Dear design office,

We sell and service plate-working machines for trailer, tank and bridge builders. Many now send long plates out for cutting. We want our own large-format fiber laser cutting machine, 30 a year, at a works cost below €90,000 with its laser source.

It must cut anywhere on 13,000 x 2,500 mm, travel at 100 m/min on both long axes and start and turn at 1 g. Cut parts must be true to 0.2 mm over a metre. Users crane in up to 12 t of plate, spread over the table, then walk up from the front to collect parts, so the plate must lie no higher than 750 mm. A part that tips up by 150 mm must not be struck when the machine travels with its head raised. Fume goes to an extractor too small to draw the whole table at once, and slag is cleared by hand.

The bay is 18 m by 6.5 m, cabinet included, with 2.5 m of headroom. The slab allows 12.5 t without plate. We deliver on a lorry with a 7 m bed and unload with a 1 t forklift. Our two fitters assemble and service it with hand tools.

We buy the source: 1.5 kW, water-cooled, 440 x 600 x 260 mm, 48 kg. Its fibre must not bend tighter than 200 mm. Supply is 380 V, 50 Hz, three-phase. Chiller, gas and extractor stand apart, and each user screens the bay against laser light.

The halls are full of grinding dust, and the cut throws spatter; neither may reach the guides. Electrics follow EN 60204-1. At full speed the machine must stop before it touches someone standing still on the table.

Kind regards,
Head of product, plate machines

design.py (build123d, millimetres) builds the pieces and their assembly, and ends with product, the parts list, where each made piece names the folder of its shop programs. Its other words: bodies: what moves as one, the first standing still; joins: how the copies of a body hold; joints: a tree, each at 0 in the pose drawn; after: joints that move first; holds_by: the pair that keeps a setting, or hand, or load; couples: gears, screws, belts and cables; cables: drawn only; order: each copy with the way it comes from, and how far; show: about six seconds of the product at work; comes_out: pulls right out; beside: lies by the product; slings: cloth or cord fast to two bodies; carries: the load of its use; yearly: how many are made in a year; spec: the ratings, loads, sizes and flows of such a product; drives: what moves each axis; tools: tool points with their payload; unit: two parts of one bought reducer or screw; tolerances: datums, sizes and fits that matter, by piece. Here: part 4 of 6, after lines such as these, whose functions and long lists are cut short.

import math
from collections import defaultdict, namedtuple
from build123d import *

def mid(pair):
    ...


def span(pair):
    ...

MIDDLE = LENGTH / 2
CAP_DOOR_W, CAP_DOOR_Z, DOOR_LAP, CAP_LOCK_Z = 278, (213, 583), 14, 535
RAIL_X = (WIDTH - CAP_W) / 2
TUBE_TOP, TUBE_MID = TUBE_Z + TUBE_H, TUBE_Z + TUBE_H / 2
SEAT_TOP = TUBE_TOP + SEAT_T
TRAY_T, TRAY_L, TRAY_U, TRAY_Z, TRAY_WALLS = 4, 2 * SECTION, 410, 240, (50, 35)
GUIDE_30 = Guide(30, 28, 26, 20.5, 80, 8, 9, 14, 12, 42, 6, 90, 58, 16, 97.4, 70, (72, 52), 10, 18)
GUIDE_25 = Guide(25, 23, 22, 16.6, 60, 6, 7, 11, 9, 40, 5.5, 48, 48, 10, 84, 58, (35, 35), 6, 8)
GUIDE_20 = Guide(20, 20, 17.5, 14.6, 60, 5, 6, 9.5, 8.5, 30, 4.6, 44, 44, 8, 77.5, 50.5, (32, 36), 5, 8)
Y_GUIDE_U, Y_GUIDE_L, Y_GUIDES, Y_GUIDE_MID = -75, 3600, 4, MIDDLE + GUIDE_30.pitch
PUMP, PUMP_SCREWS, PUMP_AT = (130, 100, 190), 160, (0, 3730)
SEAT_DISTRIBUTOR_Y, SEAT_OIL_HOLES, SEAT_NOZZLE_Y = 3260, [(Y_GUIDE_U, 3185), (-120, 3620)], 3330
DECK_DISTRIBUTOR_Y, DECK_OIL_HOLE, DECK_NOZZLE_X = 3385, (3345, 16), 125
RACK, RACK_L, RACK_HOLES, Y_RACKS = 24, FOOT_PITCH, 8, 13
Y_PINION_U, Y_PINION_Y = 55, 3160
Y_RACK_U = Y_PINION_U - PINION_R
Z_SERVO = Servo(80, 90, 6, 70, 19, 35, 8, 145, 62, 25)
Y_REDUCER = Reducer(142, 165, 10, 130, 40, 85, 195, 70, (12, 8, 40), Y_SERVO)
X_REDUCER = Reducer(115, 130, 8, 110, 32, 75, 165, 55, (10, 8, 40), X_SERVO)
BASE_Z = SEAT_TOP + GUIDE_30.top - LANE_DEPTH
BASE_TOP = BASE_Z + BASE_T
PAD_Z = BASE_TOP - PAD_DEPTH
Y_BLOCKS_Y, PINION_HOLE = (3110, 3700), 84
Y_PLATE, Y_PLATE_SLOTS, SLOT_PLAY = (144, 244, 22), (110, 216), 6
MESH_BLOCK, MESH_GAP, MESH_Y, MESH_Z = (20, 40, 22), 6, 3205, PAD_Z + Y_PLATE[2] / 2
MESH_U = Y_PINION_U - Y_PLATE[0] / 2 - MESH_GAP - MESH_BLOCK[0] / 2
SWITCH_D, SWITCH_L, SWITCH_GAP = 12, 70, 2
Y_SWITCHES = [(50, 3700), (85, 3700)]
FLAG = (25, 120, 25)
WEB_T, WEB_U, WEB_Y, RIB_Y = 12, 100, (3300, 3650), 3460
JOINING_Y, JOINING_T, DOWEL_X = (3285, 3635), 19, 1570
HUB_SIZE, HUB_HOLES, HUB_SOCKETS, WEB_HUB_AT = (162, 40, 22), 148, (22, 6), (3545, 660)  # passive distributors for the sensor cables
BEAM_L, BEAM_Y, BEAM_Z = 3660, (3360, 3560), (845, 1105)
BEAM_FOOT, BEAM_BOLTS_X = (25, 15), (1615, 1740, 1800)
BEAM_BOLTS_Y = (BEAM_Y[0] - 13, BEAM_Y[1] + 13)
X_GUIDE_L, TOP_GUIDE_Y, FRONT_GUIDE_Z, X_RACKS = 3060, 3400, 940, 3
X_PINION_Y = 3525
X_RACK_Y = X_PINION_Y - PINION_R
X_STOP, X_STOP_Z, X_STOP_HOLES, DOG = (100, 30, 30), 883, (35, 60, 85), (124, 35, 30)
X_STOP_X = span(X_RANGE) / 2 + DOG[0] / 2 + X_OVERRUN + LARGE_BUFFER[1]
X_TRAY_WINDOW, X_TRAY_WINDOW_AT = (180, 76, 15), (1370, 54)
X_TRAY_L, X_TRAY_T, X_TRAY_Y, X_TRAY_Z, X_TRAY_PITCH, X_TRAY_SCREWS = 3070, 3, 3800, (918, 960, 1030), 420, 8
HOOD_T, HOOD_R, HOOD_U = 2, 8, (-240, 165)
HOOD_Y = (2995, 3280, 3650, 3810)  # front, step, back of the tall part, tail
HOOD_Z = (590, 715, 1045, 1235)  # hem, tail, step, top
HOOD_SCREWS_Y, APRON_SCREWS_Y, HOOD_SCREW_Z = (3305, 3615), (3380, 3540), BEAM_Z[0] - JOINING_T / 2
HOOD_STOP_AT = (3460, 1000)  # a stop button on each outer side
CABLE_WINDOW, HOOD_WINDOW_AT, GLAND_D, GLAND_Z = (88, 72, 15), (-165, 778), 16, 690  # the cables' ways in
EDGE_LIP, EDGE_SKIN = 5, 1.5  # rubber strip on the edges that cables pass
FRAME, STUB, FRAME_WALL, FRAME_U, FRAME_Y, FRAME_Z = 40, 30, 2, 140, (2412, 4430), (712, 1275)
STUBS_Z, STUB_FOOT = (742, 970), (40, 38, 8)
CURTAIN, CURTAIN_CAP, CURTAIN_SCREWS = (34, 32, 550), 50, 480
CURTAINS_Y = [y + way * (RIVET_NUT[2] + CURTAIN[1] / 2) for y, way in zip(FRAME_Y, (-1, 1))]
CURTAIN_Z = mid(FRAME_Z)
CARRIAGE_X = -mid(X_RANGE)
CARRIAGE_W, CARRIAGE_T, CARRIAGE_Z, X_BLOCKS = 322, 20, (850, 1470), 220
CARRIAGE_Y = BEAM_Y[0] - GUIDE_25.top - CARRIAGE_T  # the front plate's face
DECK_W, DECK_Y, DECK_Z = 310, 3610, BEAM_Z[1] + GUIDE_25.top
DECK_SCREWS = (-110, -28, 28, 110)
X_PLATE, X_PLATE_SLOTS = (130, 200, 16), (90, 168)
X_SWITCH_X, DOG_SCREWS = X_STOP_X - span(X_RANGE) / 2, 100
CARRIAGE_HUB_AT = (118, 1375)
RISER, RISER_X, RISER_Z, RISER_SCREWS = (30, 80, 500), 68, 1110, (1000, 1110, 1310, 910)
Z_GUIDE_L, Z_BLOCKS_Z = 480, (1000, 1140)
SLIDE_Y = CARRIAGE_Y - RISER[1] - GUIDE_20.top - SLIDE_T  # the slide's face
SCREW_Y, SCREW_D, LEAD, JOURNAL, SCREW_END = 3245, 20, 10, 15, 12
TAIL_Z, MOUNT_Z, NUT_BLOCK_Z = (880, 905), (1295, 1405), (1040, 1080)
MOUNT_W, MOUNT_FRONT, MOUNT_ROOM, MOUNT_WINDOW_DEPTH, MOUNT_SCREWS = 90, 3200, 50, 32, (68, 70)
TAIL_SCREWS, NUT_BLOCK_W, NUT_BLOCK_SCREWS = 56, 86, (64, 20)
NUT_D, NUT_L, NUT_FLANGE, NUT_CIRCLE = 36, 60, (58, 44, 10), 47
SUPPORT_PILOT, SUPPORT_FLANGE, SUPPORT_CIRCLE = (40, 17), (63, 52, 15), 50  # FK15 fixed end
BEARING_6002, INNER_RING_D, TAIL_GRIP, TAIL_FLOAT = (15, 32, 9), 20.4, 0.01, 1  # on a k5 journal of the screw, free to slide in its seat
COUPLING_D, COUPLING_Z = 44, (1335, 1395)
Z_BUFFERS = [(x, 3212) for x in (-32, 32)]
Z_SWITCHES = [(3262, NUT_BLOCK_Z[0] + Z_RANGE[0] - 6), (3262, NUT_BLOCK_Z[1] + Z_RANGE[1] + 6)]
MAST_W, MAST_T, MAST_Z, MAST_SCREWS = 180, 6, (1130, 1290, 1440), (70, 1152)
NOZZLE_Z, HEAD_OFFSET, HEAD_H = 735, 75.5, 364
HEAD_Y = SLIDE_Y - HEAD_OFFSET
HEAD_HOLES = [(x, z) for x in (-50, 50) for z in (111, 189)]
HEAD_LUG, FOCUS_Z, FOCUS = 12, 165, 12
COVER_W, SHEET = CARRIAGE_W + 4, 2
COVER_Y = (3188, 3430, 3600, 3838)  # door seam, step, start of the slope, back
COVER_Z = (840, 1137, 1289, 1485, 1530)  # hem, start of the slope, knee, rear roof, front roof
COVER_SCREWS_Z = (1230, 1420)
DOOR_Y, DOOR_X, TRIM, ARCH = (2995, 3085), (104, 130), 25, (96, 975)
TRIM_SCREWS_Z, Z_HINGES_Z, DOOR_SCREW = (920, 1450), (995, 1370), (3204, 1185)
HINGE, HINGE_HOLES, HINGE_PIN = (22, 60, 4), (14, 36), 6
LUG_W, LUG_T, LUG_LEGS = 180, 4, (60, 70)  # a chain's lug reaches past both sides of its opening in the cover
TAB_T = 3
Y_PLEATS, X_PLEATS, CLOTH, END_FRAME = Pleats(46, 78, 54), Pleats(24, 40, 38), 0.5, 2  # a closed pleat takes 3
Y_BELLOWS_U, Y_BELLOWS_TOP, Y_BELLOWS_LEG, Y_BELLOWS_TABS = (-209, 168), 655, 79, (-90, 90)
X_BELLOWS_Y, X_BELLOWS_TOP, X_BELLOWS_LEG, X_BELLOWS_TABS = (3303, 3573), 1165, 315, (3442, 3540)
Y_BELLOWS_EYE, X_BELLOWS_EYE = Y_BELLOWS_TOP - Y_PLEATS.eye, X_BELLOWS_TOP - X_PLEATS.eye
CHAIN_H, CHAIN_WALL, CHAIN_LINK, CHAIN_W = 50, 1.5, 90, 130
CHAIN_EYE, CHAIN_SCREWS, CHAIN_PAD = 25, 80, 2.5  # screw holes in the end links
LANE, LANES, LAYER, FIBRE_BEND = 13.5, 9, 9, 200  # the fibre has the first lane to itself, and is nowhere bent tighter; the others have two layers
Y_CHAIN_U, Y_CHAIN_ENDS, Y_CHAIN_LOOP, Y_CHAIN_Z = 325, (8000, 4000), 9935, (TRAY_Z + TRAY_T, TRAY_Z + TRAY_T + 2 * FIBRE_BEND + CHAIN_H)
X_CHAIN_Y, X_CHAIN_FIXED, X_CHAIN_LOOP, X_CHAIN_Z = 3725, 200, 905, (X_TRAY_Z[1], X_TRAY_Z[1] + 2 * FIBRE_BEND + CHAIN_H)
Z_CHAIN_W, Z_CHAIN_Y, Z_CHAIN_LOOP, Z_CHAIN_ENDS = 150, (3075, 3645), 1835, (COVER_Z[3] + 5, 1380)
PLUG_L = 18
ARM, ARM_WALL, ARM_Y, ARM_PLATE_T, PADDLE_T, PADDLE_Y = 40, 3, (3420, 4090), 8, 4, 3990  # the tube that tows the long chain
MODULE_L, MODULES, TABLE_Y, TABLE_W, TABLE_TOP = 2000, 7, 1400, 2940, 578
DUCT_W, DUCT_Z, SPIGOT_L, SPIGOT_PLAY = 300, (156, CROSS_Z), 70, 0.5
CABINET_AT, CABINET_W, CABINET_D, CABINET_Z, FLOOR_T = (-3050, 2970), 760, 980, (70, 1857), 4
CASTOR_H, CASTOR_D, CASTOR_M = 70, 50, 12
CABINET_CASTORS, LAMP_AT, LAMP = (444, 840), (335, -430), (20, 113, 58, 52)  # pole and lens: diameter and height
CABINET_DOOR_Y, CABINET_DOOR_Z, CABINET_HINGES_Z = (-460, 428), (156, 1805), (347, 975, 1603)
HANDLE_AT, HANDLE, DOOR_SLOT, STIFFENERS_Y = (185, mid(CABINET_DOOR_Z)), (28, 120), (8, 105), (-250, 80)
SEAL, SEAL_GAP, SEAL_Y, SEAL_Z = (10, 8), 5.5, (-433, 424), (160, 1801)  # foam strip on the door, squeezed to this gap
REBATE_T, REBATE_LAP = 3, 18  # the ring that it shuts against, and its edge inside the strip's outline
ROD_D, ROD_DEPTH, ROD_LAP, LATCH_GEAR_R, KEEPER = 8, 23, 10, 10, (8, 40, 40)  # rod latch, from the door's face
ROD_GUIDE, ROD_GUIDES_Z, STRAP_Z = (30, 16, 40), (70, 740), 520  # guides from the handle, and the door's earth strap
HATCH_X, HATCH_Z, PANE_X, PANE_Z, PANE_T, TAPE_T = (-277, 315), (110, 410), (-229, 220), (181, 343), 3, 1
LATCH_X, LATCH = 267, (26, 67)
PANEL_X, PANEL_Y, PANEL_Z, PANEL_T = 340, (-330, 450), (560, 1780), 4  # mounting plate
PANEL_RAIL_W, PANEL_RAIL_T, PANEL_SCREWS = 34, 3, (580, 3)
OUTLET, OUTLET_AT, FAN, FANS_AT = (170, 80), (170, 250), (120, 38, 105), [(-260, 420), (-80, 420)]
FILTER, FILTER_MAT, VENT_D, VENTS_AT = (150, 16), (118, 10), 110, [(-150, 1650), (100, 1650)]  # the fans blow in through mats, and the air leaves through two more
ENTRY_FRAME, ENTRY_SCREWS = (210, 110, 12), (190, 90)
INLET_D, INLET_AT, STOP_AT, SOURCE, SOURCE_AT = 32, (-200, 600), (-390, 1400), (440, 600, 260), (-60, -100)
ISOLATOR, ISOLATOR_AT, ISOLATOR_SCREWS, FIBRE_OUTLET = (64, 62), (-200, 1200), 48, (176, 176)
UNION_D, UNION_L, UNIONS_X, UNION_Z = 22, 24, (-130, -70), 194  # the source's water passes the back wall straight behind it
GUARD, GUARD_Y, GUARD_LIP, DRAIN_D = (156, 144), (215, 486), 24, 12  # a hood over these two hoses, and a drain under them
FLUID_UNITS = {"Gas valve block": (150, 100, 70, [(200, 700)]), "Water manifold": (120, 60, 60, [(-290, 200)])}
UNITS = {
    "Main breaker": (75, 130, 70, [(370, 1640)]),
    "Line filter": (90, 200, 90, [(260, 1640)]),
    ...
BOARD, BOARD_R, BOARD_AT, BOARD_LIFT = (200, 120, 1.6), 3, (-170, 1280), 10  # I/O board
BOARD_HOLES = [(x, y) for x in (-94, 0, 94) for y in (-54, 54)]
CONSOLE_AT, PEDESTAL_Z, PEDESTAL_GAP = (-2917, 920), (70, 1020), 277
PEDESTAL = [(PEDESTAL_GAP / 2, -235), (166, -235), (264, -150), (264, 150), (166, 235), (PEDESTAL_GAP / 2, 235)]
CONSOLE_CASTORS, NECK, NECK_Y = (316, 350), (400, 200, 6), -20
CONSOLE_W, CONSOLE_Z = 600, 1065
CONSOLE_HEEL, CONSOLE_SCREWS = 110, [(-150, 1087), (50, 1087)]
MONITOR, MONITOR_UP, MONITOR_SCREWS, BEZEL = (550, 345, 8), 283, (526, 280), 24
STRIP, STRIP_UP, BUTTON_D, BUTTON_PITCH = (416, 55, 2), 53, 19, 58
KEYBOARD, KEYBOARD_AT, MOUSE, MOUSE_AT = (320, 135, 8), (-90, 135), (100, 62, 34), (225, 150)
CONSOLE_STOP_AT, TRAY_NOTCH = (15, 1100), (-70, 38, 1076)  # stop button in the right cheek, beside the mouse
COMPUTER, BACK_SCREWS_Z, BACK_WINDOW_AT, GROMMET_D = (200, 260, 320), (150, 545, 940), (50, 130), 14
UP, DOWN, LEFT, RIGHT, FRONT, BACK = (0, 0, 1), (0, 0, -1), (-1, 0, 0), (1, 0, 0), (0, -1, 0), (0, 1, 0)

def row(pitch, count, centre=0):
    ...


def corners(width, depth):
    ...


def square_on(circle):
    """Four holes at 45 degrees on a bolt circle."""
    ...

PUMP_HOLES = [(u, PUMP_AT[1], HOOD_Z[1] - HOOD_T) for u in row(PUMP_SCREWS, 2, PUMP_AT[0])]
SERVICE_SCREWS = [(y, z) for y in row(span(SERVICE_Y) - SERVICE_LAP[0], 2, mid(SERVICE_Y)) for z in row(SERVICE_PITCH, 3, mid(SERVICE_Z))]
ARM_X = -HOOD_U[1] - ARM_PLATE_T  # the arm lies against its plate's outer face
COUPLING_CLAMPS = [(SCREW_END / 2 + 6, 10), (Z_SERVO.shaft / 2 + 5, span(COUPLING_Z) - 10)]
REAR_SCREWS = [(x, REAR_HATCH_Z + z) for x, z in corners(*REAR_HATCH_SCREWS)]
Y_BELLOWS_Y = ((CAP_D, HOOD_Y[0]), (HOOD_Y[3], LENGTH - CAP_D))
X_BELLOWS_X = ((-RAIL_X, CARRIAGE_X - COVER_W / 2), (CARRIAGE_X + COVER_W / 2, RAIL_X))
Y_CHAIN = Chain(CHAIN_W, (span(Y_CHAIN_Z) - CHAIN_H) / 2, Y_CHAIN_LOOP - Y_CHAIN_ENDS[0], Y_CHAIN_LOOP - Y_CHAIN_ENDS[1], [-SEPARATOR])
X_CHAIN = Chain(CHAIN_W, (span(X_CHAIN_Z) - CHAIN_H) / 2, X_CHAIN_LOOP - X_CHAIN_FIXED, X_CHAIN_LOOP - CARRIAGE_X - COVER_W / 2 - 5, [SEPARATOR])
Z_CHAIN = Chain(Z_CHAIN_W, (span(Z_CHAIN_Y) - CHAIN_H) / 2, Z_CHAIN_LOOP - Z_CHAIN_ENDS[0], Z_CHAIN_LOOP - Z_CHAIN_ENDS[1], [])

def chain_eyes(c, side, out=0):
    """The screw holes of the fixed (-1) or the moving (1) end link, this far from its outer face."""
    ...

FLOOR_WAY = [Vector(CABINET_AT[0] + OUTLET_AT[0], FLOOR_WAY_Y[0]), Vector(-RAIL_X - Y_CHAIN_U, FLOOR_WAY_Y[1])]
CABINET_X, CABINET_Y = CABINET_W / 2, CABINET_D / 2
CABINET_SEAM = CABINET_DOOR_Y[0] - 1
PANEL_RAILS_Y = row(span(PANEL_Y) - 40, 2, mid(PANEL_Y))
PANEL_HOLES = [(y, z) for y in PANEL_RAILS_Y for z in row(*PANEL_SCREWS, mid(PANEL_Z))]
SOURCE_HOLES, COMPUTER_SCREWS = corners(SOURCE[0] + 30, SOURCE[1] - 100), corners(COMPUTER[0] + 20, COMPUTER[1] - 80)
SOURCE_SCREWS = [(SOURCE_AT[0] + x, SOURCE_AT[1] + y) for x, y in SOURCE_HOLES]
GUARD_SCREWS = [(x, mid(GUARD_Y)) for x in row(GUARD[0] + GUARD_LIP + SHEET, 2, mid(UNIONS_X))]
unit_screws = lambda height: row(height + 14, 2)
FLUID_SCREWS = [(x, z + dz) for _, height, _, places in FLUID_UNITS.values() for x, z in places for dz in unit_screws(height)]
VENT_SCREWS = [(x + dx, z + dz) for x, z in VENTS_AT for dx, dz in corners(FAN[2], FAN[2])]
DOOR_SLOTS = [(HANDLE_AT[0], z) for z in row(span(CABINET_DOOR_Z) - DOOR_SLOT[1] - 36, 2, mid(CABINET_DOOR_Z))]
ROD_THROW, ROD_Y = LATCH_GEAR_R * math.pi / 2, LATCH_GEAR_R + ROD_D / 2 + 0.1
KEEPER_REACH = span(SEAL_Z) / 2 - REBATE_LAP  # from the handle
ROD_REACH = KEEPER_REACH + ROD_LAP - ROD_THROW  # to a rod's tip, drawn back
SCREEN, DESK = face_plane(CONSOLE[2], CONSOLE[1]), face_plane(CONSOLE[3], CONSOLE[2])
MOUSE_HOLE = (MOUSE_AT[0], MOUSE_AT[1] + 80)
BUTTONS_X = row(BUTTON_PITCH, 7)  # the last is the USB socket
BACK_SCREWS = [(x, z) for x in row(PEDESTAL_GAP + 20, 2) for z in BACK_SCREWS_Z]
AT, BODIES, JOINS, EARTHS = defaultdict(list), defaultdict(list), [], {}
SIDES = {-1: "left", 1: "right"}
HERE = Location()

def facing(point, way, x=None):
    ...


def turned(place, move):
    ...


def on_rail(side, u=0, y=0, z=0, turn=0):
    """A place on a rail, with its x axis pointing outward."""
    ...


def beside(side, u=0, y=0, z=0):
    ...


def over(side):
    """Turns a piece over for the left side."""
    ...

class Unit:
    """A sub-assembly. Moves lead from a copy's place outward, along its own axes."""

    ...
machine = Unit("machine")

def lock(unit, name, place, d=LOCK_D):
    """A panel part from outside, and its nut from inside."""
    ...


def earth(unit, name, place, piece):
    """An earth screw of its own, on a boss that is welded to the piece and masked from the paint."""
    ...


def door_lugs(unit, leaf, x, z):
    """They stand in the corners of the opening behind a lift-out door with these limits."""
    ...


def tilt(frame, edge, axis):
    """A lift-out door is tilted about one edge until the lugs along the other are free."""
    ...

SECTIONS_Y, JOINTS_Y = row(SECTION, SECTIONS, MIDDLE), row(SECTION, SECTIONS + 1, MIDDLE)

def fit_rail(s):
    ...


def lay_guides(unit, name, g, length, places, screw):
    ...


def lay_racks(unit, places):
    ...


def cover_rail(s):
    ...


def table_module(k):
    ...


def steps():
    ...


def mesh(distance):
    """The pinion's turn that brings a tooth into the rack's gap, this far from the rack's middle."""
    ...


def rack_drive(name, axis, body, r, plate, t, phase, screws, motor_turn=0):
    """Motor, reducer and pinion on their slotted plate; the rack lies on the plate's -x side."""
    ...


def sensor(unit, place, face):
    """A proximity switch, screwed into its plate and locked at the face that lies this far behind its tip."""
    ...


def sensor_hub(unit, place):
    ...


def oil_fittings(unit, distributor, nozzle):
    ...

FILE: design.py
def end_seat(s):
    unit, plate_z = Unit(f"{SIDES[s]} end seat", "gantry"), BEAM_Z[0] - JOINING_T
    base = unit.fit(f"{SIDES[s].title()} seat base", beside(s))
    webs = unit.fit("Seat web", [beside(s, u) for u in (-WEB_U, WEB_U)], (0, 0, 50), weld=base)
    unit.fit("Seat rib", beside(s, 0, RIB_Y, mid((BASE_TOP, plate_z))), (0, 0, 300), weld=base + webs)
    unit.fit("Joining plate", on_rail(s, 0, mid(BEAM_Y), plate_z + JOINING_T / 2), (0, 0, 50), weld=webs)
    unit.fit("Mesh block", beside(s, MESH_U, MESH_Y, BASE_TOP), (0, 0, 50), weld=base)
    tip = TUBE_TOP + FLAG[2] + SWITCH_GAP
    for u, y in Y_SWITCHES:
        sensor(unit, beside(s, u, y, tip), BASE_Z - tip)
    sensor_hub(unit, web_hub(s))
    oil_fittings(unit, beside(s, Y_GUIDE_U, SEAT_DISTRIBUTOR_Y, BASE_TOP) * Rot(0, 0, 90), beside(s, Y_RACK_U, SEAT_NOZZLE_Y, BASE_TOP))
    return unit


def web_hub(s):
    return facing((s * (RAIL_X - WEB_U - WEB_T / 2), *WEB_HUB_AT), (-s, 0, 0), BACK)


def curtain_frame(s):
    unit, x = Unit(f"{SIDES[s]} curtain frame", "gantry"), s * (RAIL_X + FRAME_U)
    bar = unit.fit("Frame bar", Pos(x, mid(FRAME_Y), FRAME_Z[1] - FRAME / 2))
    for end, wall, way, stub in ((FRAME_Y[0], HOOD_Y[0], -1, "Front stub"), (FRAME_Y[1], HOOD_Y[2], 1, "Rear stub")):
        post = unit.fit("Frame post", Location((x, end - way * FRAME / 2, FRAME_Z[0]), (0, 0, 90 + 90 * way)), (0, -60, 0), weld=bar)
        for z in STUBS_Z:
            foot = facing((x, wall, z), (0, way, 0), (-s, 0, 0))
            tube = unit.fit(stub, foot * Pos(0, 0, STUB_FOOT[2]), (0, 0, -30), weld=post)
            unit.fit("Stub foot", foot, (0, 0, -30), weld=tube)
        unit.fit("Rivet nut", [facing((x, end, z), (0, way, 0)) for z in row(CURTAIN_SCREWS, 2, CURTAIN_Z)], (0, 0, 20), crimp=post)
    for y, way in zip(CURTAINS_Y, SIDES):
        curtain = Pos(x, y, CURTAIN_Z) * over(s) * Rot(90 + 90 * way, 0, 0)
        unit.put([unit.stand("Light curtain", curtain), unit.stand("Light curtain window", curtain), *[unit.stand("Light curtain cap", curtain * over(end)) for end in SIDES]], (0, 60 * way, 0))
        unit.screw("Cap screw M5x40", [(0, 6 - CURTAIN[1] / 2, z) for z in row(CURTAIN_SCREWS, 2)], FRONT, curtain)
    return unit


def bellows_nuts(t, way):
    """On the face of a side wall that looks this way along x."""
    return 5, [(way * t / 2, y, X_BELLOWS_EYE) for y in X_BELLOWS_TABS], (way, 0, 0)

def end_housing(s):
    unit = Unit(f"{SIDES[s]} end housing", "gantry")
    nuts = [(5, [(u, y, Y_BELLOWS_EYE) for u in Y_BELLOWS_TABS], way) for y, way in ((HOOD_Y[0] + HOOD_T, BACK), (HOOD_Y[3] - HOOD_T, FRONT))]
    wrap = unit.fit_sheet(f"{SIDES[s].title()} hood", beside(s), nuts + [(6, PUMP_HOLES, DOWN)] * (s > 0))
    unit.fit_sheet("Bellows wall", beside(s, HOOD_T / 2), [bellows_nuts(HOOD_T, s)], (s * 200, 0, 0), weld=wrap)
    nuts = [(5, [(-s * HOOD_T / 2, y, z) for y, z in SERVICE_SCREWS], (-s, 0, 0))]
    unit.fit_sheet("Hood outer side", beside(s, HOOD_U[1] - HOOD_T / 2), nuts, (s * 50, 0, 0), weld=wrap)
    unit.fit("Hood inner side", beside(s, HOOD_U[0] + HOOD_T / 2), (-s * 50, 0, 0), weld=wrap)
    for y, way in ((HOOD_Y[0], FRONT), (HOOD_Y[3], BACK)):
        lock(unit, "Cable gland", facing((s * (RAIL_X + FRAME_U), y, GLAND_Z), way), GLAND_D)
    lock(unit, "Emergency stop button", facing((s * (RAIL_X + HOOD_U[1]), *HOOD_STOP_AT), (s, 0, 0)))
    if s > 0:
        unit.fit("Oil pump", beside(s, *PUMP_AT, HOOD_Z[1]), (0, 0, 50))
        unit.screw("Button screw M6x12", [(u, y, HOOD_Z[1] + 3) for u, y, _ in PUMP_HOLES], UP, beside(s))
    unit.fit("Edge strip", facing((s * (RAIL_X + HOOD_WINDOW_AT[0]), HOOD_Y[2] - HOOD_T / 2, HOOD_WINDOW_AT[1]), BACK, RIGHT), (0, 0, 20))
    unit.take(curtain_frame(s), (s * 100, 0, 0))
    x = s * (RAIL_X + FRAME_U)
    unit.fit("Button screw M8x10", [facing((x, HOOD_Y[0] + HOOD_T, z), BACK, (s, 0, 0)) for z in STUBS_Z], (0, 0, 100), (100, 0, 0))  # through the service opening
    unit.screw("Button screw M8x10", [(x, HOOD_Y[2] - HOOD_T, z) for z in STUBS_Z], FRONT)
    return unit


def gantry_beam():
    unit, (front, back), top = Unit("gantry beam", "gantry"), BEAM_Y, BEAM_Z[1]
    unit.fit("Gantry beam", HERE)
    guides = [facing((0, TOP_GUIDE_Y, top), UP, BACK), facing((0, front, FRONT_GUIDE_Z), FRONT, UP)]
    lay_guides(unit, "X guide rail", GUIDE_25, X_GUIDE_L, guides, "Cap screw M6x25")
    lay_racks(unit, [Location((x, X_RACK_Y, top), (0, 0, 90)) for x in row(RACK_L, X_RACKS)])
    for s, x in zip(SIDES, row(X_BLOCKS, 2, CARRIAGE_X)):  # their oil ports face each other
        unit.fit("X guide block", [Pos(x, 0, 0) * g * Rot(0, 0, 90 - 90 * s) for g in guides], (0, -s * (X_GUIDE_L / 2 + 300), 0), body="carriage")
    stops = [Pos(s * X_STOP_X, front, X_STOP_Z) * over(s) for s in SIDES]
    unit.fit("X stop", stops, (0, -40, 0))
    unit.screw("Cap screw M6x35", [(x, 7 - X_STOP[1], 0) for x in X_STOP_HOLES], FRONT, stops)
    unit.fit("Large buffer", [stop * facing((0, -X_STOP[1] / 2, 0), LEFT) for stop in stops], (0, 0, 20))
    return unit


def chain_arm():
    unit = Unit("chain arm", "gantry", beside(-1))
    plate = unit.fit("Arm plate", HERE)
    tube = unit.fit("Chain arm", facing((ARM_X - ARM / 2, mid(ARM_Y), Y_CHAIN_Z[1] - ARM / 2), BACK, RIGHT), (-50, 0, 0), weld=plate)
    unit.fit("Arm paddle", HERE, (0, 0, 50), weld=tube)
    return unit


def fit_gantry():
    for s in SIDES:
        blocks = [beside(s, Y_GUIDE_U, y, SEAT_TOP) for y in Y_BLOCKS_Y]
        for place, way in zip(blocks[::-1], SIDES):  # their oil ports face each other
            machine.fit("Y guide block", place * Rot(0, 0, 90 - 90 * way), (0, way * (JOINTS_Y[0] + 120 - place.position.Y), 0), body="gantry")
        machine.take(end_seat(s), (0, 0, 200))
        machine.screw("Cap screw M10x40", [(u, y, BASE_TOP - SEAT_TOP) for u, y in corners(*GUIDE_30.holes)], UP, blocks, "gantry")
        plate = on_rail(s, Y_PINION_U, Y_PINION_Y, PAD_Z)
        machine.take(rack_drive(SIDES[s], "Y", "gantry", Y_REDUCER, plate, Y_PLATE[2], mesh(s * (Y_PINION_Y - MIDDLE)), ("Cap screw M10x25", "Cap screw M12x40")), (s * SLOT_PLAY, 0, 0), (0, 0, 200))
        machine.screw("Cap screw M6x35", [(s * (RAIL_X + MESH_U - MESH_BLOCK[0] / 2), MESH_Y, MESH_Z)], (-s, 0, 0), body="gantry")
        machine.screw_on_washer("Cap screw M10x40", [(u, y, Y_PLATE[2]) for u, y in corners(*Y_PLATE_SLOTS)], plate, "gantry")
    machine.take(gantry_beam(), (0, 0, 300))
    sole = BEAM_Z[0] + BEAM_FOOT[1]
    for k, s in enumerate(SIDES):
        machine.fit("Dowel 8x30", [Pos(s * DOWEL_X, y, sole - 30) for y in BEAM_BOLTS_Y], (0, 0, 40), body="gantry", press=[f"Joining plate-{k + 1}"])
        machine.screw_on_washer("Cap screw M10x35", [(s * x, y, sole) for x in BEAM_BOLTS_X for y in BEAM_BOLTS_Y], body="gantry", move=(s * 400, 0, 20))
    for s in SIDES:
        machine.take(end_housing(s), (0, 0, 700))
        machine.fit("Hood apron", beside(s, HOOD_U[0] + HOOD_T / 2), (-s * 50, 0, 0), body="gantry")
        machine.screw("Button screw M6x12", [(s * (RAIL_X + HOOD_U[0]), y, HOOD_SCREW_Z) for y in HOOD_SCREWS_Y + APRON_SCREWS_Y], (-s, 0, 0), body="gantry")
        machine.fit("Service cover", beside(s, HOOD_U[1] + HOOD_T / 2), (s * 50, 0, 0), body="gantry")
        machine.screw("Button screw M5x10", [(s * (RAIL_X + HOOD_U[1] + HOOD_T), y, z) for y, z in SERVICE_SCREWS], (s, 0, 0), body="gantry")
    machine.take(chain_arm(), (0, 0, 40), (-300, 0, 0))
    machine.screw("Button screw M6x20", [(ARM_X - RAIL_X, y, HOOD_SCREW_Z) for y in HOOD_SCREWS_Y + APRON_SCREWS_Y], LEFT, body="gantry")
    machine.screw("Button screw M6x12", [(RAIL_X + HOOD_U[1], y, HOOD_SCREW_Z) for y in HOOD_SCREWS_Y + APRON_SCREWS_Y], RIGHT, body="gantry")
    back = BEAM_Y[1]
    machine.fit("X chain tray", Pos(0, back, X_TRAY_Z[1]), (0, 100, 0), body="gantry")
    machine.fit("Long edge strip", Pos(X_TRAY_WINDOW_AT[0], back + X_TRAY_WINDOW_AT[1], X_TRAY_Z[1] - X_TRAY_T / 2), (0, 0, 20), body="gantry")
    machine.screw("Button screw M5x12", [(x, back + X_TRAY_T, X_TRAY_Z[0] + 15) for x in row(X_TRAY_PITCH, X_TRAY_SCREWS)], BACK, body="gantry")


# Carriage, head lift and head

CARRIAGE = Pos(CARRIAGE_X, 0, 0)
HEAD = Pos(0, HEAD_Y, NOZZLE_Z)
CARRIAGE_HUB = facing((CARRIAGE_HUB_AT[0], CARRIAGE_Y, CARRIAGE_HUB_AT[1]), FRONT, UP)
X_SWITCH_Y, Z_SWITCH_X = BEAM_Y[0] - X_STOP[1] - SWITCH_GAP, NUT_BLOCK_W / 2 + SWITCH_GAP


def lift_screw():
    unit, axis = Unit("lift screw", "carriage", CARRIAGE), lambda z, turn=0: Location((0, SCREW_Y, z), (0, 0, turn))
    shoulder, flange = MOUNT_Z[0] - SUPPORT_FLANGE[2], NUT_BLOCK_Z[1]
    screw = unit.stand("Ball screw", axis(shoulder), "lift screw")
    unit.put([screw, unit.stand("Ball nut", axis(flange), "slide")])
    unit.fit("Z nut block", HERE, (0, 0, -220), body="slide")
    unit.screw("Cap screw M6x20", [(x, y, NUT_FLANGE[2]) for x, y in square_on(NUT_CIRCLE)], UP, axis(flange), "slide")
    unit.put([unit.stand("Fixed bearing housing", axis(MOUNT_Z[0])), unit.stand("Fixed bearing rings", axis(MOUNT_Z[0]), "lift screw")], (0, 0, 100))
    unit.fit("Bearing lock nut", axis(MOUNT_Z[0] + SUPPORT_PILOT[1] + 1), (0, 0, 60), body="lift screw")
    unit.fit("Z motor mount", HERE, (0, 0, 100))
    unit.fit("Cap screw M5x20", [axis(shoulder) * facing((x, y, 6), DOWN, RIGHT) for x, y in square_on(SUPPORT_CIRCLE)], (0, 0, 30), (0, 100, 0))
    coupling = unit.fit("Coupling", axis(COUPLING_Z[0], 180), (0, 0, 100), body="lift screw", clamp=[screw])
    rotor = unit.stand("Z motor rotor", axis(MOUNT_Z[1], -90), "lift screw")
    unit.put([unit.stand("Z servo motor", axis(MOUNT_Z[1], -90)), rotor], (0, 0, 60))
    JOINS.append([coupling[0], rotor, "clamp"])
    unit.screw("Cap screw M6x20", [(x, y, Z_SERVO.plate) for x, y in square_on(Z_SERVO.circle)], UP, axis(MOUNT_Z[1]))
    unit.fit("Cap screw M5x20", [axis(COUPLING_Z[0], 180) * facing((x, 6, z), BACK) for x, z in COUPLING_CLAMPS], (0, 0, 70), body="lift screw")
    race = axis(TAIL_Z[1] - TAIL_FLOAT - BEARING_6002[2])
    rings = [unit.stand("Tail bearing inner ring", race, "lift screw"), unit.stand("Tail bearing outer ring", race)]
    unit.put(rings, (0, 0, -30))
    JOINS.append([rings[0], screw, "press"])
    unit.fit("Z tail block", HERE, (0, 0, -50))
    unit.fit("Small buffer", [facing((x, y, z), way) for z, way in ((MOUNT_Z[0], DOWN), (TAIL_Z[1], UP)) for x, y in Z_BUFFERS], (0, 0, 20))
    return unit


def carriage_front():
    unit, back = Unit("carriage front", "carriage", CARRIAGE), CARRIAGE_Y + CARRIAGE_T
    unit.fit("Carriage plate", HERE)
    unit.fit("Z riser", [Pos(s * RISER_X, CARRIAGE_Y, 0) for s in SIDES], (0, -50, 0))
    guides = [facing((s * RISER_X, CARRIAGE_Y - RISER[1], RISER_Z), FRONT, RIGHT) for s in SIDES]
    unit.screw("Cap screw M8x30", [(s * RISER_X, back - 9, z) for s in SIDES for z in RISER_SCREWS], BACK)
    lay_guides(unit, "Z guide rail", GUIDE_20, Z_GUIDE_L, guides, "Cap screw M5x20")
    for z in Z_BLOCKS_Z:
        unit.fit("Z guide block", [Pos(0, 0, z - RISER_Z) * g for g in guides], (0, Z_GUIDE_L, 0), body="slide")
    unit.take(lift_screw(), (0, -200, 0))
    unit.screw("Cap screw M8x25", [(x, back - 9, mid(MOUNT_Z) + z) for x, z in corners(*MOUNT_SCREWS)] + [(x, back - 9, mid(TAIL_Z)) for x in row(TAIL_SCREWS, 2)], BACK)
    unit.fit("X dog", Pos(0, back, X_STOP_Z), (0, 50, 0))
    unit.screw("Cap screw M8x40", [(x, back + DOG[1] - 9, X_STOP_Z) for x in row(DOG_SCREWS, 2)], BACK)
    for s in SIDES:
        sensor(unit, facing((s * X_SWITCH_X, X_SWITCH_Y, X_STOP_Z), FRONT), X_SWITCH_Y - CARRIAGE_Y)
    for y, z in Z_SWITCHES:
        sensor(unit, facing((Z_SWITCH_X, y, z), RIGHT), RISER_X + RISER[0] / 2 - Z_SWITCH_X)
    sensor_hub(unit, CARRIAGE_HUB)
    return unit


def hinge_plates(unit, sheet, x, seam, side, heights):
    unit.fit("Hinge plate", [Pos(x + SHEET, seam + side * HINGE_HOLES[0], z) for z in heights], (20, 0, 0), weld=sheet)


def carriage_cover():
    unit, x = Unit("carriage cover", "carriage", CARRIAGE), (COVER_W - SHEET) / 2
    back = unit.fit_sheet("Cover back", HERE, [(5, [(dx, COVER_Y[3] - SHEET, z) for dx, z in REAR_SCREWS], FRONT)])
    left = unit.fit_sheet("Cover left side", Pos(-x, 0, 0), [bellows_nuts(SHEET, 1)], (-50, 0, 0), weld=back)
    hinge_plates(unit, left, -COVER_W / 2, COVER_Y[0], 1, Z_HINGES_Z)
    right = unit.fit_sheet("Cover right side", Pos(x, 0, 0), [bellows_nuts(SHEET, -1), (5, [(-SHEET / 2, *DOOR_SCREW)], LEFT)], (50, 0, 0), weld=back)
    unit.fit("Chain lug", facing((COVER_W / 2, X_CHAIN_Y, X_CHAIN_Z[1]), RIGHT, FRONT), (0, 0, 50), weld=right)
    unit.fit("Chain lug", facing((0, Z_CHAIN_Y[1], COVER_Z[3]), UP, LEFT), (0, 0, 50), weld=back)
    return unit


def hinges(unit, x, y, heights, front, rear):
    """The pin leaves go on the body in front of the seam."""
    places = [Location((x, y, z), (0, 0, -90)) for z in heights]
    for place in places:
        unit.put([unit.stand("Hinge pin leaf", place, front), unit.stand("Hinge eye leaf", place, rear)], (-40, 0, 0))
    for s, body in zip(SIDES, (rear, front)):
        unit.screw("Button screw M4x10", [(s * HINGE_HOLES[0], -HINGE[2], z) for z in row(HINGE_HOLES[1], 2)], FRONT, places, body)


def fit_carriage():
    unit, top = Unit("carriage", "carriage", CARRIAGE, machine), DECK_Z + CARRIAGE_T
    unit.fit("Carriage deck", HERE, (0, 0, 100))
    blocks = [(x + dx, d) for x in row(X_BLOCKS, 2) for dx, d in corners(*GUIDE_25.holes)]
    unit.screw("Cap screw M6x20", [(x, TOP_GUIDE_Y + d, top - 7) for x, d in blocks], UP)
    oil_fittings(unit, Pos(0, DECK_DISTRIBUTOR_Y, top), Pos(DECK_NOZZLE_X, X_RACK_Y, top))
    unit.take(carriage_front(), (0, -200, 0))
    unit.screw("Cap screw M6x20", [(x, CARRIAGE_Y + 7, FRONT_GUIDE_Z + d) for x, d in blocks], FRONT)
    unit.screw("Cap screw M8x30", [(x, CARRIAGE_Y + 9, DECK_Z + CARRIAGE_T / 2) for x in DECK_SCREWS], FRONT)
    plate = Location((0, X_PINION_Y, top), (0, 0, 90))
    unit.take(rack_drive("cross", "X", "carriage", X_REDUCER, CARRIAGE * plate, X_PLATE[2], mesh(-CARRIAGE_X), ("Cap screw M8x20", "Cap screw M8x30"), -90), (0, SLOT_PLAY, 0), (0, 0, 200))
    unit.screw_on_washer("Cap screw M8x35", [(x, y, X_PLATE[2]) for x, y in corners(*X_PLATE_SLOTS)], plate)
    unit.take(carriage_cover(), (0, 0, 800))
    for s in SIDES:
        unit.screw("Button screw M6x12", [(s * COVER_W / 2, CARRIAGE_Y + CARRIAGE_T / 2, z) for z in COVER_SCREWS_Z], (s, 0, 0))
    unit.fit("Rear hatch", HERE, (0, 50, 0))
    unit.screw("Button screw M5x10", [(x, COVER_Y[3] + SHEET, z) for x, z in REAR_SCREWS], BACK)
    unit.body = "slide"
    unit.fit("Z slide", HERE, (0, -100, 0))
    unit.screw("Cap screw M5x20", [(s * RISER_X + x, SLIDE_Y + 6, z + dz) for s in SIDES for z in Z_BLOCKS_Z for x, dz in corners(*GUIDE_20.holes)], FRONT)
    unit.screw("Cap screw M6x25", [(x, SLIDE_Y + 7, mid(NUT_BLOCK_Z) + z) for x, z in corners(*NUT_BLOCK_SCREWS)], FRONT)
    unit.fit("Z mast", HERE, (0, -100, 0))
    unit.screw("Cap screw M6x20", [(x, SLIDE_Y - MAST_T, MAST_SCREWS[1]) for x in row(MAST_SCREWS[0], 2)], FRONT)
    unit.put([unit.stand(name, HEAD) for name in ("Cutting head", "Ceramic ring", "Nozzle")] + [unit.stand("Focus lens", HEAD * Pos(0, 0, FOCUS_Z), "focus lens")], (0, -150, 0))
    unit.screw("Cap screw M6x25", [(x, HEAD_OFFSET - HEAD_LUG, z) for x, z in HEAD_HOLES], FRONT, HEAD)
    unit.fit("Fibre plug", HEAD * Pos(0, 0, HEAD_H), (0, 0, 30), (0, -150, 0))


def fit_cover_door():
    unit = Unit("cover door", "carriage", CARRIAGE, machine)
    door, trims = Unit("cover door", "cover door", CARRIAGE), row(COVER_W - TRIM - 4, 2)
    leaf = door.fit("Cover door", HERE)
    hinge_plates(door, leaf, -COVER_W / 2, COVER_Y[0], -1, Z_HINGES_Z)
    door.fit("Door tab", Pos(COVER_W / 2, *DOOR_SCREW), (30, 0, 0), weld=leaf)
    door.fit("Door trim", [Pos(x, DOOR_Y[1], 0) for x in trims], (0, -100, 0))
    door.screw("Button screw M4x10", [(x, DOOR_Y[1] + SHEET, z) for x in trims for z in TRIM_SCREWS_Z], BACK)
    unit.take(door, (0, -300, 0))
    hinges(unit, -COVER_W / 2, COVER_Y[0], Z_HINGES_Z, "cover door", "carriage")
    unit.screw("Button screw M5x10", [(COVER_W / 2 + TAB_T, *DOOR_SCREW)], RIGHT, body="door screw")


# Bellows and chains

SLINGS = []


def hang_bellows(name, place, length, pleats, tabs, bodies):
    """It goes in folded and is drawn open; its end frames are screwed to two bodies."""
    copy = machine.stand(name, place, min(bodies, key=["carriage", "gantry", "bed"].index))
    machine.put([copy], in_place="opened")
    SLINGS.append([copy, *bodies])
    for z, way, body in ((END_FRAME, UP, bodies[0]), (length - END_FRAME, DOWN, bodies[1])):
        machine.screw("Button screw M5x10", [(x, -pleats.eye, z) for x in tabs], way, place, body)


def hang_chain(name, c, place, move, plates, bodies):
    """The end links are bolted to plates of these thicknesses on two bodies."""
    unit = Unit(name, bodies[0], place)
    SLINGS.append(unit.fit(name, HERE) + list(bodies))
    for s, body in zip(SIDES, bodies):
        unit.fit("Nut M5", [facing(p, (0, 0, -s), (s, 0, 0)) for p in chain_eyes(c, s, -CHAIN_PAD)], (0, 2 * CHAIN_EYE, 0), body=body)
    machine.take(unit, move)
    for s, t, body in zip(SIDES, plates, bodies):
        machine.screw("Button screw M5x12" if t < 5 else "Button screw M5x16", chain_eyes(c, s, t), (0, 0, s), place, body)


def fit_bellows_and_chains():
    hang_chain("Cable drag chain Y", Y_CHAIN, Pos(-RAIL_X - Y_CHAIN_U, Y_CHAIN_LOOP, mid(Y_CHAIN_Z)), (0, 200, 0), (TRAY_T, PADDLE_T), ("bed", "gantry"))
    hang_chain("Cable drag chain X", X_CHAIN, Location((X_CHAIN_LOOP, X_CHAIN_Y, mid(X_CHAIN_Z)), (0, 0, -90)), (200, 0, 0), (X_TRAY_T, LUG_T), ("gantry", "carriage"))
    hang_chain("Cable drag chain Z", Z_CHAIN, Location((CARRIAGE_X, mid(Z_CHAIN_Y), Z_CHAIN_LOOP), (90, 0, 0)), (0, 0, 300), (LUG_T, MAST_T), ("carriage", "slide"))
    for s in SIDES:
        for name, ys, bodies in zip(("Folding bellows front", "Folding bellows rear"), Y_BELLOWS_Y, (("bed", "gantry"), ("gantry", "bed"))):
            place = facing((s * (RAIL_X + Y_BELLOWS_U[0]), ys[s > 0], Y_BELLOWS_TOP), (0, -s, 0), (s, 0, 0))
            hang_bellows(name, place, span(ys), Y_PLEATS, [u - Y_BELLOWS_U[0] for u in Y_BELLOWS_TABS], bodies[::-s])
    for name, xs, bodies in zip(("Folding bellows left", "Folding bellows right"), X_BELLOWS_X, (("gantry", "carriage"), ("carriage", "gantry"))):
        hang_bellows(name, facing((xs[0], X_BELLOWS_Y[0], X_BELLOWS_TOP), RIGHT, BACK), span(xs), X_PLEATS, [y - X_BELLOWS_Y[0] for y in X_BELLOWS_TABS], bodies)


# Cabinet and console

CABINET, DESK_AT = Pos(*CABINET_AT, 0), Pos(*CONSOLE_AT, 0)
RODS = ("lower rod", "upper rod")
on_back = lambda x, z: facing((x, CABINET_Y, z), BACK, RIGHT)
on_panel = lambda y, z: facing((PANEL_X, y, z), LEFT, FRONT)


def in_cabinet(x, y, z):
    return (CABINET_AT[0] + x, CABINET_AT[1] + y, z)


def castors(unit, pitches, opening):
    for place in [Pos(x, y, 0) for x, y in corners(*pitches)]:
        unit.fit("Castor", place, (0, 0, -40))
        unit.fit(f"Nut M{CASTOR_M}", place * Pos(0, 0, CASTOR_H + FLOOR_T), (0, 0, 130), (-place.position.X, -place.position.Y, 0), opening)


def switch_panel():
    unit = Unit("switch panel", frame=CABINET)
    unit.fit("Mounting plate", Pos(PANEL_X, 0, 0))
    for name, (_, height, depth, places) in UNITS.items():
        unit.fit(name, [on_panel(*p) for p in places], (0, 0, depth))
        unit.screw("Button screw M4x8", [(0, y, 3) for y in unit_screws(height)], UP, [on_panel(*p) for p in places])
    board = on_panel(*BOARD_AT)
    unit.fit("Board standoff", [board * Pos(x, y, 0) for x, y in BOARD_HOLES], (0, 0, 20))
    unit.fit("Input output board", board * Pos(0, 0, BOARD_LIFT), (0, 0, 40))
    unit.screw("Button screw M3x6", [(x, y, BOARD_LIFT + BOARD[2]) for x, y in BOARD_HOLES], UP, board)
    return unit


def behind_handle(s, distance):
    """A place on the door's inside, along the lower (-1) or the upper (1) rod."""
    return Location((SHEET - CABINET_X, HANDLE_AT[0] + s * ROD_Y, HANDLE_AT[1] + s * distance), (90 - 90 * s, 0, 0))


def cabinet_door():
    door, handle = Unit("cabinet door", "cabinet door", CABINET), facing((-CABINET_X, *HANDLE_AT), LEFT, FRONT)
    leaf = door.fit("Cabinet door", Pos(-CABINET_X, 0, 0))
    hinge_plates(door, leaf, -CABINET_X, CABINET_SEAM, 1, CABINET_HINGES_Z)
    door.fit("Door stiffener", [Pos(SHEET - CABINET_X, y, mid(CABINET_DOOR_Z)) for y in STIFFENERS_Y], (50, 0, 0), weld=leaf)
    door.fit("Rod guide", [behind_handle(s, z) for s in SIDES for z in ROD_GUIDES_Z], (50, 0, 0), weld=leaf)
    earth(door, "door", facing((SHEET - CABINET_X, CABINET_SEAM + 80, STRAP_Z), RIGHT, DOWN), leaf)
    door.fit("Door seal", Pos(SHEET - CABINET_X, 0, 0), (50, 0, 0), glue=leaf)
    door.fit("Slot plug", [Pos(-CABINET_X, y, z) for y, z in DOOR_SLOTS], (-20, 0, 0))
    door.put([door.stand("Door handle", handle), door.stand("Latch core", handle, "latch")], (-40, 0, 0))
    door.fit("Panel nut M22", handle * Pos(0, 0, -SHEET - 4), (0, 0, -40))
    for s, body in zip(SIDES, RODS):
        door.fit("Latch rod", behind_handle(s, 0) * Pos(ROD_DEPTH - SHEET, 0, 0), (0, 0, ROD_REACH), body=body)
    return door


def cabinet():
    unit, floor_top = Unit("cabinet", frame=CABINET), CABINET_Z[0] + FLOOR_T
    shell = unit.fit("Cabinet shell", HERE)
    for y in PANEL_RAILS_Y:
        unit.fit_sheet("Panel rail", Pos(PANEL_X + PANEL_T, y, mid(PANEL_Z)), [(6, [(PANEL_RAIL_T, 0, z) for z in row(*PANEL_SCREWS)], RIGHT)], (-100, 0, 0), weld=shell)
    earth(unit, "cabinet", facing((80 - CABINET_X, SHEET - CABINET_Y, STRAP_Z), BACK, DOWN), shell)
    sheets = shell + unit.fit_sheet("Cabinet floor", Pos(0, 0, CABINET_Z[0]), [(6, [(x, y, 0) for x, y in SOURCE_SCREWS + GUARD_SCREWS], DOWN)], (0, 0, -50), weld=shell) + unit.fit("Cabinet roof", Pos(0, 0, CABINET_Z[1]), (0, 0, 50), weld=shell)
    rebate, frame = Unit("door rebate", frame=CABINET), Unit("door frame", frame=CABINET)
    ring = rebate.fit("Door rebate", Pos(SHEET + SEAL_GAP - CABINET_X, 0, 0), weld=sheets)
    rebate.fit("Door keeper", [behind_handle(s, KEEPER_REACH + KEEPER[2] / 2) * Pos(SEAL_GAP + REBATE_T, 0, 0) for s in SIDES], (30, 0, 0), weld=ring)
    unit.take(rebate, (-50, 0, 0))
    rim = frame.fit("Cabinet door frame", Pos(-CABINET_X, 0, 0), weld=sheets)
    hinge_plates(frame, rim, -CABINET_X, CABINET_SEAM, -1, CABINET_HINGES_Z)
    unit.take(frame, (-50, 0, 0))
    out = (-CABINET_W, 0, 0)
    castors(unit, CABINET_CASTORS, out)
    unit.take(switch_panel(), (-100, 0, 0), (0, -70, 0), out)
    unit.screw("Button screw M6x12", [(PANEL_X, y, z) for y, z in PANEL_HOLES], LEFT)
    entry = facing((OUTLET_AT[0], CABINET_Y - SHEET, OUTLET_AT[1]), FRONT, RIGHT)
    unit.fit("Cable entry frame", entry, (0, 0, 100), out)
    unit.screw("Button screw M4x10", [(x, y, -SHEET) for x, y in corners(*ENTRY_SCREWS)], DOWN, entry)
    for x in UNIONS_X:
        lock(unit, "Bulkhead union", on_back(x, UNION_Z), UNION_D)
    unit.fit("Laser source", Pos(*SOURCE_AT, floor_top), (0, 0, 130), (0, 40, 0), out)
    unit.fit("Button screw M6x12", [Pos(x, y, floor_top + 3) for x, y in SOURCE_SCREWS], (0, 0, 330), out)
    unit.fit("Splash guard", Pos(mid(UNIONS_X), mid(GUARD_Y), floor_top), (0, 0, 270), (0, -100, 0), out)
    unit.fit("Button screw M6x12", [Pos(x, y, floor_top + SHEET) for x, y in GUARD_SCREWS], (0, 0, 330), out)
    unit.fit("Cabinet fan", [facing((x, CABINET_Y - SHEET, z), FRONT, RIGHT) for x, z in FANS_AT], (0, 0, 100), out)
    vents = [on_back(x, z) for x, z in FANS_AT + VENTS_AT]
    for vent in vents:
        unit.put([unit.stand("Vent filter", vent), unit.stand("Filter mat", vent)], (0, 50, 0))
    unit.screw("Button screw M4x25", [(x, y, FILTER[1]) for x, y in corners(FAN[2], FAN[2])], UP, vents)
    for name, (_, height, depth, places) in FLUID_UNITS.items():
        unit.fit(name, on_back(*places[0]), (0, 0, depth))
        unit.screw("Button screw M4x10", [(0, y, 3) for y in unit_screws(height)], UP, on_back(*places[0]))
    for places, lift in ((VENT_SCREWS, -100), (FLUID_SCREWS, 100)):
        unit.fit("Nut M4", [facing((x, CABINET_Y - SHEET, z), FRONT, RIGHT) for x, z in places], (0, 0, 100), (0, lift, 0), out)
    lock(unit, "Mains gland", on_back(*INLET_AT), INLET_D)
    unit.fit("Main switch", on_back(*ISOLATOR_AT) * Location((0, 0, -SHEET), (180, 0, 0)), (0, 0, 100), out)
    unit.fit("Main switch handle", on_back(*ISOLATOR_AT), (0, 0, 30))
    unit.screw("Button screw M4x16", [(x, y, 6) for x, y in corners(ISOLATOR_SCREWS, ISOLATOR_SCREWS)], UP, on_back(*ISOLATOR_AT))
    lock(unit, "Emergency stop button", facing((CABINET_X, *STOP_AT), RIGHT))
    foot = Pos(*LAMP_AT, CABINET_Z[1])
    unit.put([unit.stand("Tower lamp pole", foot)] + [unit.stand(f"Tower lamp {colour} lens", foot * Pos(0, 0, LAMP[1] + k * LAMP[3])) for k, colour in enumerate(("green", "yellow", "red"))], (0, 0, 40))
    unit.fit("Panel nut M22", foot * Pos(0, 0, -SHEET - 4), (0, 0, -30))
    hatch, latch = Unit("cabinet hatch", frame=CABINET * Pos(0, -CABINET_Y, 0)), facing((LATCH_X, -SHEET, mid(HATCH_Z)), FRONT, RIGHT)
    leaf = hatch.fit("Hatch", HERE)
    hatch.fit("Door tongue", Location((HATCH_X[0] + DOOR_LAP, 0, mid(HATCH_Z)), (0, 90, 0)), (0, 30, 0), weld=leaf)
    door_lugs(hatch, leaf, HATCH_X, HATCH_Z)
    tape = hatch.fit("Window tape", HERE, (0, 30, 0), glue=leaf)
    hatch.fit("Hatch window", Pos(0, TAPE_T, 0), (0, 30, 0), glue=tape)
    hatch.fit("Hatch latch", latch, (0, 0, 30))
    unit.take(hatch, (9, 0, 0), (0, -60, 0), turn=tilt(hatch.frame, (HATCH_X[0], 0, 0), DOWN))
    unit.fit("Lock cam", facing((LATCH_X, -CABINET_Y, mid(HATCH_Z)), FRONT, DOWN), (0, 0, -90), (-150, 0, 0), (0, -CABINET_W, 0))
    unit.take(cabinet_door(), (-100, 0, 0))
    hinges(unit, -CABINET_X, CABINET_SEAM, CABINET_HINGES_Z, "bed", "cabinet door")
    return unit


def console_head():
    unit, screen, desk = Unit("console head", frame=DESK_AT), Location(SCREEN), Location(DESK)
    face = unit.fit_sheet("Console face", HERE, [(4, [SCREEN.from_local_coords((x, STRIP_UP, -SHEET)) for x in row(STRIP[0] - 16, 2)], -SCREEN.z_dir)])
    for s, name in zip(SIDES, ("Console cheek", "Console stop cheek")):
        unit.fit(name, Pos(s * (CONSOLE_W - SHEET) / 2, 0, 0), (s * 50, 0, 0), weld=face)
    lock(unit, "Emergency stop button", facing((CONSOLE_W / 2, *CONSOLE_STOP_AT), RIGHT))
    monitor, strip, keyboard = screen * Pos(0, MONITOR_UP, 0), screen * Pos(0, STRIP_UP, 0), desk * Pos(*KEYBOARD_AT, 0)
    unit.put(parts := [unit.stand("Monitor", monitor), unit.stand("Monitor screen", monitor)], turned(monitor, (0, 0, 60)))
    JOINS.append([*parts, "glue"])
    unit.screw("Button screw M4x8", [(x, y, -SHEET) for x, y in corners(*MONITOR_SCREWS)], DOWN, monitor)
    unit.fit("Button strip", strip, (0, 0, 30))
    unit.screw("Button screw M4x8", [(x, 0, STRIP[2]) for x in row(STRIP[0] - 16, 2)], UP, strip)
    buttons = [strip * Pos(x, 0, STRIP[2]) for x in BUTTONS_X]
    unit.fit("Push button", buttons[:-1], (0, 0, 40))
    unit.fit("USB socket", buttons[-1], (0, 0, 40))
    unit.fit("Panel nut M19", [b * Pos(0, 0, -STRIP[2] - 4) for b in buttons], (0, 0, -30))
    unit.fit("Grommet", desk * Pos(*MOUSE_HOLE, -SHEET / 2), (0, 0, 20))
    unit.fit("Keyboard", keyboard, (0, 0, 30))
    unit.screw("Button screw M4x8", [(x, 0, -SHEET) for x in row(KEYBOARD[0] - 40, 2)], DOWN, keyboard)
    return unit

def console():
    unit, floor_top, back = Unit("console", frame=DESK_AT), PEDESTAL_Z[0] + FLOOR_T, PEDESTAL[-1][1]
    ends = unit.fit_sheet("Pedestal floor", Pos(0, 0, PEDESTAL_Z[0]), [(6, [(x, y, 0) for x, y in COMPUTER_SCREWS], DOWN)])
    nuts = [(4, [(x, back - SHEET, z - mid(PEDESTAL_Z)) for x, z in BACK_SCREWS if x > 0], FRONT)]
    halves = [unit.fit_sheet("Pedestal half", Pos(0, 0, mid(PEDESTAL_Z)) * over(s), nuts, (150, 0, 0), weld=ends)[0] for s in SIDES]
    for s, half in zip(SIDES, halves):
        unit.fit("Console lug", Location((s * PEDESTAL[2][0], 0, 0), (0, 0, 90 - 90 * s)), (50, 0, 0), weld=[half])
    unit.fit("Pedestal front", Pos(0, SHEET - back, 0), (0, 0, span(PEDESTAL_Z)), weld=halves)
    top = unit.fit("Pedestal top", Pos(0, 0, PEDESTAL_Z[1]), (0, 0, 50), weld=halves)
    neck = unit.fit("Console neck", Pos(0, NECK_Y, mid((PEDESTAL_Z[1], CONSOLE_Z))), (0, 0, 50), weld=top)
    nuts = [(4, [(s * (CONSOLE_W / 2 - 2 * SHEET), y, z) for y, z in CONSOLE_SCREWS], (-s, 0, 0)) for s in SIDES]
    unit.fit_sheet("Console tray", HERE, nuts, (0, 0, 50), weld=neck)
    castors(unit, CONSOLE_CASTORS, (0, 400, 0))
    unit.fit("Control computer", Pos(0, 0, floor_top), (0, 400, 0))
    unit.screw("Button screw M6x12", [(x, y, floor_top + 3) for x, y in COMPUTER_SCREWS], UP)
    panel = Unit("console back", frame=DESK_AT)
    panel.fit("Pedestal back", Pos(0, back, 0))
    panel.fit("Edge strip", facing((BACK_WINDOW_AT[0], back + SHEET / 2, BACK_WINDOW_AT[1]), BACK, RIGHT), (0, 0, 20))
    unit.take(panel, (0, 100, 0))
    unit.screw("Button screw M4x8", [(x, back + SHEET, z) for x, z in BACK_SCREWS], BACK)
    unit.take(console_head(), (0, -200, 100))
    for s in SIDES:
        unit.screw("Button screw M4x8", [(s * CONSOLE_W / 2, y, z) for y, z in CONSOLE_SCREWS], (s, 0, 0))
    unit.fit("Mouse", Location(DESK) * Pos(*MOUSE_AT, 0), (0, 0, 50), rests=["Console face-1"])
    return unit


for side in SIDES:
    fit_rail(side)
    cover_rail(side)
for number in range(MODULES):
    machine.take(table_module(number), (0, SPIGOT_L, 0), (0, 0, 800))
machine.take(steps(), (0, 0, 800))
fit_gantry()
fit_carriage()
fit_bellows_and_chains()
fit_cover_door()
machine.take(cabinet(), (-500, 0, 0))
machine.take(console(), (-500, 0, 0))
machine.fit("Duct cover", facing(mid(FLOOR_WAY), UP, span(FLOOR_WAY).cross(Vector(UP))), (0, 0, 60))


# ---------------------------------------------------------------- Cable ways

CABLES = []
POWER, SIGNAL, SENSOR, FIBRE, EARTH, HOSE, RETURN, OIL = (colour + " rubber" for colour in ("orange", "green", "grey", "yellow", "#9cc020", "blue", "red", "white"))
_ = None  # in a way, this coordinate stays as it was


def wire(d, *points, finish="black rubber"):
    """A cable along a way with round bends. A word among the points names the body, a fourth number a radius."""
    marks, last, bend = [], (0, 0, 0), FIBRE_BEND if finish == FIBRE else 3.2 * d
    for p in points:
        if isinstance(p, str):
            body = p
        else:
            last = [old if new is None else new for old, new in zip(last, p)]
            marks.append((body, Vector(last), (*p, bend)[3]))
    legs = [b[1] - a[1] for a, b in zip(marks, marks[1:])]
    turns = [(a.normalized(), b.normalized()) for a, b in zip([legs[0], *legs], [*legs, legs[-1]])]
    wanted = [mark[2] * math.tan(math.radians(a.get_angle(b)) / 2) for mark, (a, b) in zip(marks, turns)]
    shares = [1, *[leg.length / max(leg.length, p + q) for leg, p, q in zip(legs, wanted, wanted[1:])], 1]  # two bends share a short leg
    through = []
    for k, ((body, point, radius), (a, b)) in enumerate(zip(marks, turns)):
        reach = wanted[k] * min(shares[k:k + 2])
        for spot, way in ((point - a * reach, a), (point + b * reach, b)):
            if not through or (spot - Vector(through[-1][1])).length > 0.5:
                through.append([body, [round(v, 1) for v in spot], [round(v, 3) for v in way]])
    CABLES.append({"d": d, "finish": finish, "through": through})


def on_source(x, behind, z):
    return in_cabinet(SOURCE_AT[0] + x, SOURCE_AT[1] + SOURCE[1] / 2 + behind, CABINET_Z[0] + FLOOR_T + z)


def terminal(name, copy=0, end=-1, along=0, out=20):
    """A point on the top (1) or bottom (-1) of a unit on the mounting plate or on the back wall."""
    width, height, depth, places = (UNITS | FLUID_UNITS)[name]
    place, z = places[copy][0] + along, places[copy][1] + end * height / 2
    return in_cabinet(PANEL_X - out, place, z) if name in UNITS else in_cabinet(place, CABINET_Y + out, z)


def lead(name, length):
    """The mouth of an earth screw's ring terminal, and a point this far out along its wire."""
    return [(EARTHS[name] * Pos(x, 0, 0)).position for x in (0, length)]


def loop(c, centre, run, rise, bodies, out):
    """The way through a chain from its fixed to its moving end, this far outside its centre line."""
    radius = c.radius + out
    centre, run, rise = Vector(centre), Vector(run), Vector(rise) * radius
    return [bodies[0], centre - run * c.fixed - rise, (*(centre + run * radius - rise), radius), bodies[1], (*(centre + run * radius + rise), radius), centre - run * c.moving + rise]


# A line has its lane, and the middle (0), the upper (1) or the lower (-1) layer on the floor; each chain's loop turns the layers over.
OUT_X, OUT_Y, OUT_Z = in_cabinet(OUTLET_AT[0], CABINET_Y, OUTLET_AT[1])
FLOOR_Z, LOWER_RUN_Z, X_RUN_Z = 17, Y_CHAIN_Z[0] + CHAIN_H / 2, X_CHAIN_Z[0] + CHAIN_H / 2
LANES_AT, SLOTS_X = row(LANE, LANES), row(12, 12, OUT_X)


def down_to_floor(lane, layer):
    return [(OUT_X + LANES_AT[lane], OUT_Y + 100, OUT_Z + layer * LAYER, FIBRE_BEND), (_, OUT_Y + 100 + OUT_Z - FLOOR_Z, FLOOR_Z + layer * LAYER, FIBRE_BEND)]


def from_panel(start, lane, layer):
    """From a terminal, down behind the source, and out through the entry frame."""
    return ["bed", start, (_, _, start[2] - 70), (OUT_X + LANES_AT[lane], OUT_Y - 112 + 12 * layer, 560), (_, _, OUT_Z + layer * LAYER), *down_to_floor(lane, layer)]


def through_frame(start, slot):
    """From a terminal, and out through the entry frame's upper row."""
    return ["bed", start, (_, _, start[2] - 60), *[(start[0] - 90, _, start[2] - 150)] * (start[2] > 1100), (SLOTS_X[slot], OUT_Y - 50, 600), (_, _, OUT_Z + 28)]


def to_gantry(lane, layer):
    """Under the floor cover, through the long chain, and on to where the line turns toward the beam."""
    dx, dz, (start, end) = LANES_AT[lane], layer * LAYER, FLOOR_WAY
    floor = [(start.X + dx, start.Y, FLOOR_Z + dz, 400), (end.X + dx, end.Y, _, 400), (_, 7190, _, FIBRE_BEND), (_, 7480, LOWER_RUN_Z + dz, FIBRE_BEND)]
    return floor + loop(Y_CHAIN, (end.X + dx, Y_CHAIN_LOOP, mid(Y_CHAIN_Z)), BACK, UP, ("bed", "gantry"), -dz)


def to_beam(lane, layer):
    """Up between the curtain frame's stubs and on to the cross chain's tray."""
    return to_gantry(lane, layer) + [(_, X_CHAIN_Y + LANES_AT[lane], _, FIBRE_BEND), (-1830, _, X_RUN_Z - layer * LAYER, FIBRE_BEND)]


def cross_chain(lane, layer):
    return loop(X_CHAIN, (X_CHAIN_LOOP, X_CHAIN_Y + LANES_AT[lane], mid(X_CHAIN_Z)), RIGHT, UP, ("gantry", "carriage"), layer * LAYER)


def to_carriage(lane, layer):
    return to_beam(lane, layer) + cross_chain(lane, layer)


def to_right(start, lane, d):
    """Under the fibre, along the tray in front of the chain, and down through its window."""
    x = 70 * lane - 1560
    return [*from_panel(start, lane, 1), *to_beam(lane, 1), (x - 100, _, _), (x, _, X_TRAY_Z[1] + EDGE_SKIN + d / 2), (x + 400, 3572 + 16 * lane, _), (1450 - 30 * lane, _, _), (_, _, 900)]


def plugs(s, face):
    """How far the power and the encoder plug stand from a motor's axis, and at what height."""
    return (s.flange / 2 + PLUG_L, face + s.body - 25), (s.cap / 2 + PLUG_L, face + s.body + s.cap_l / 2)
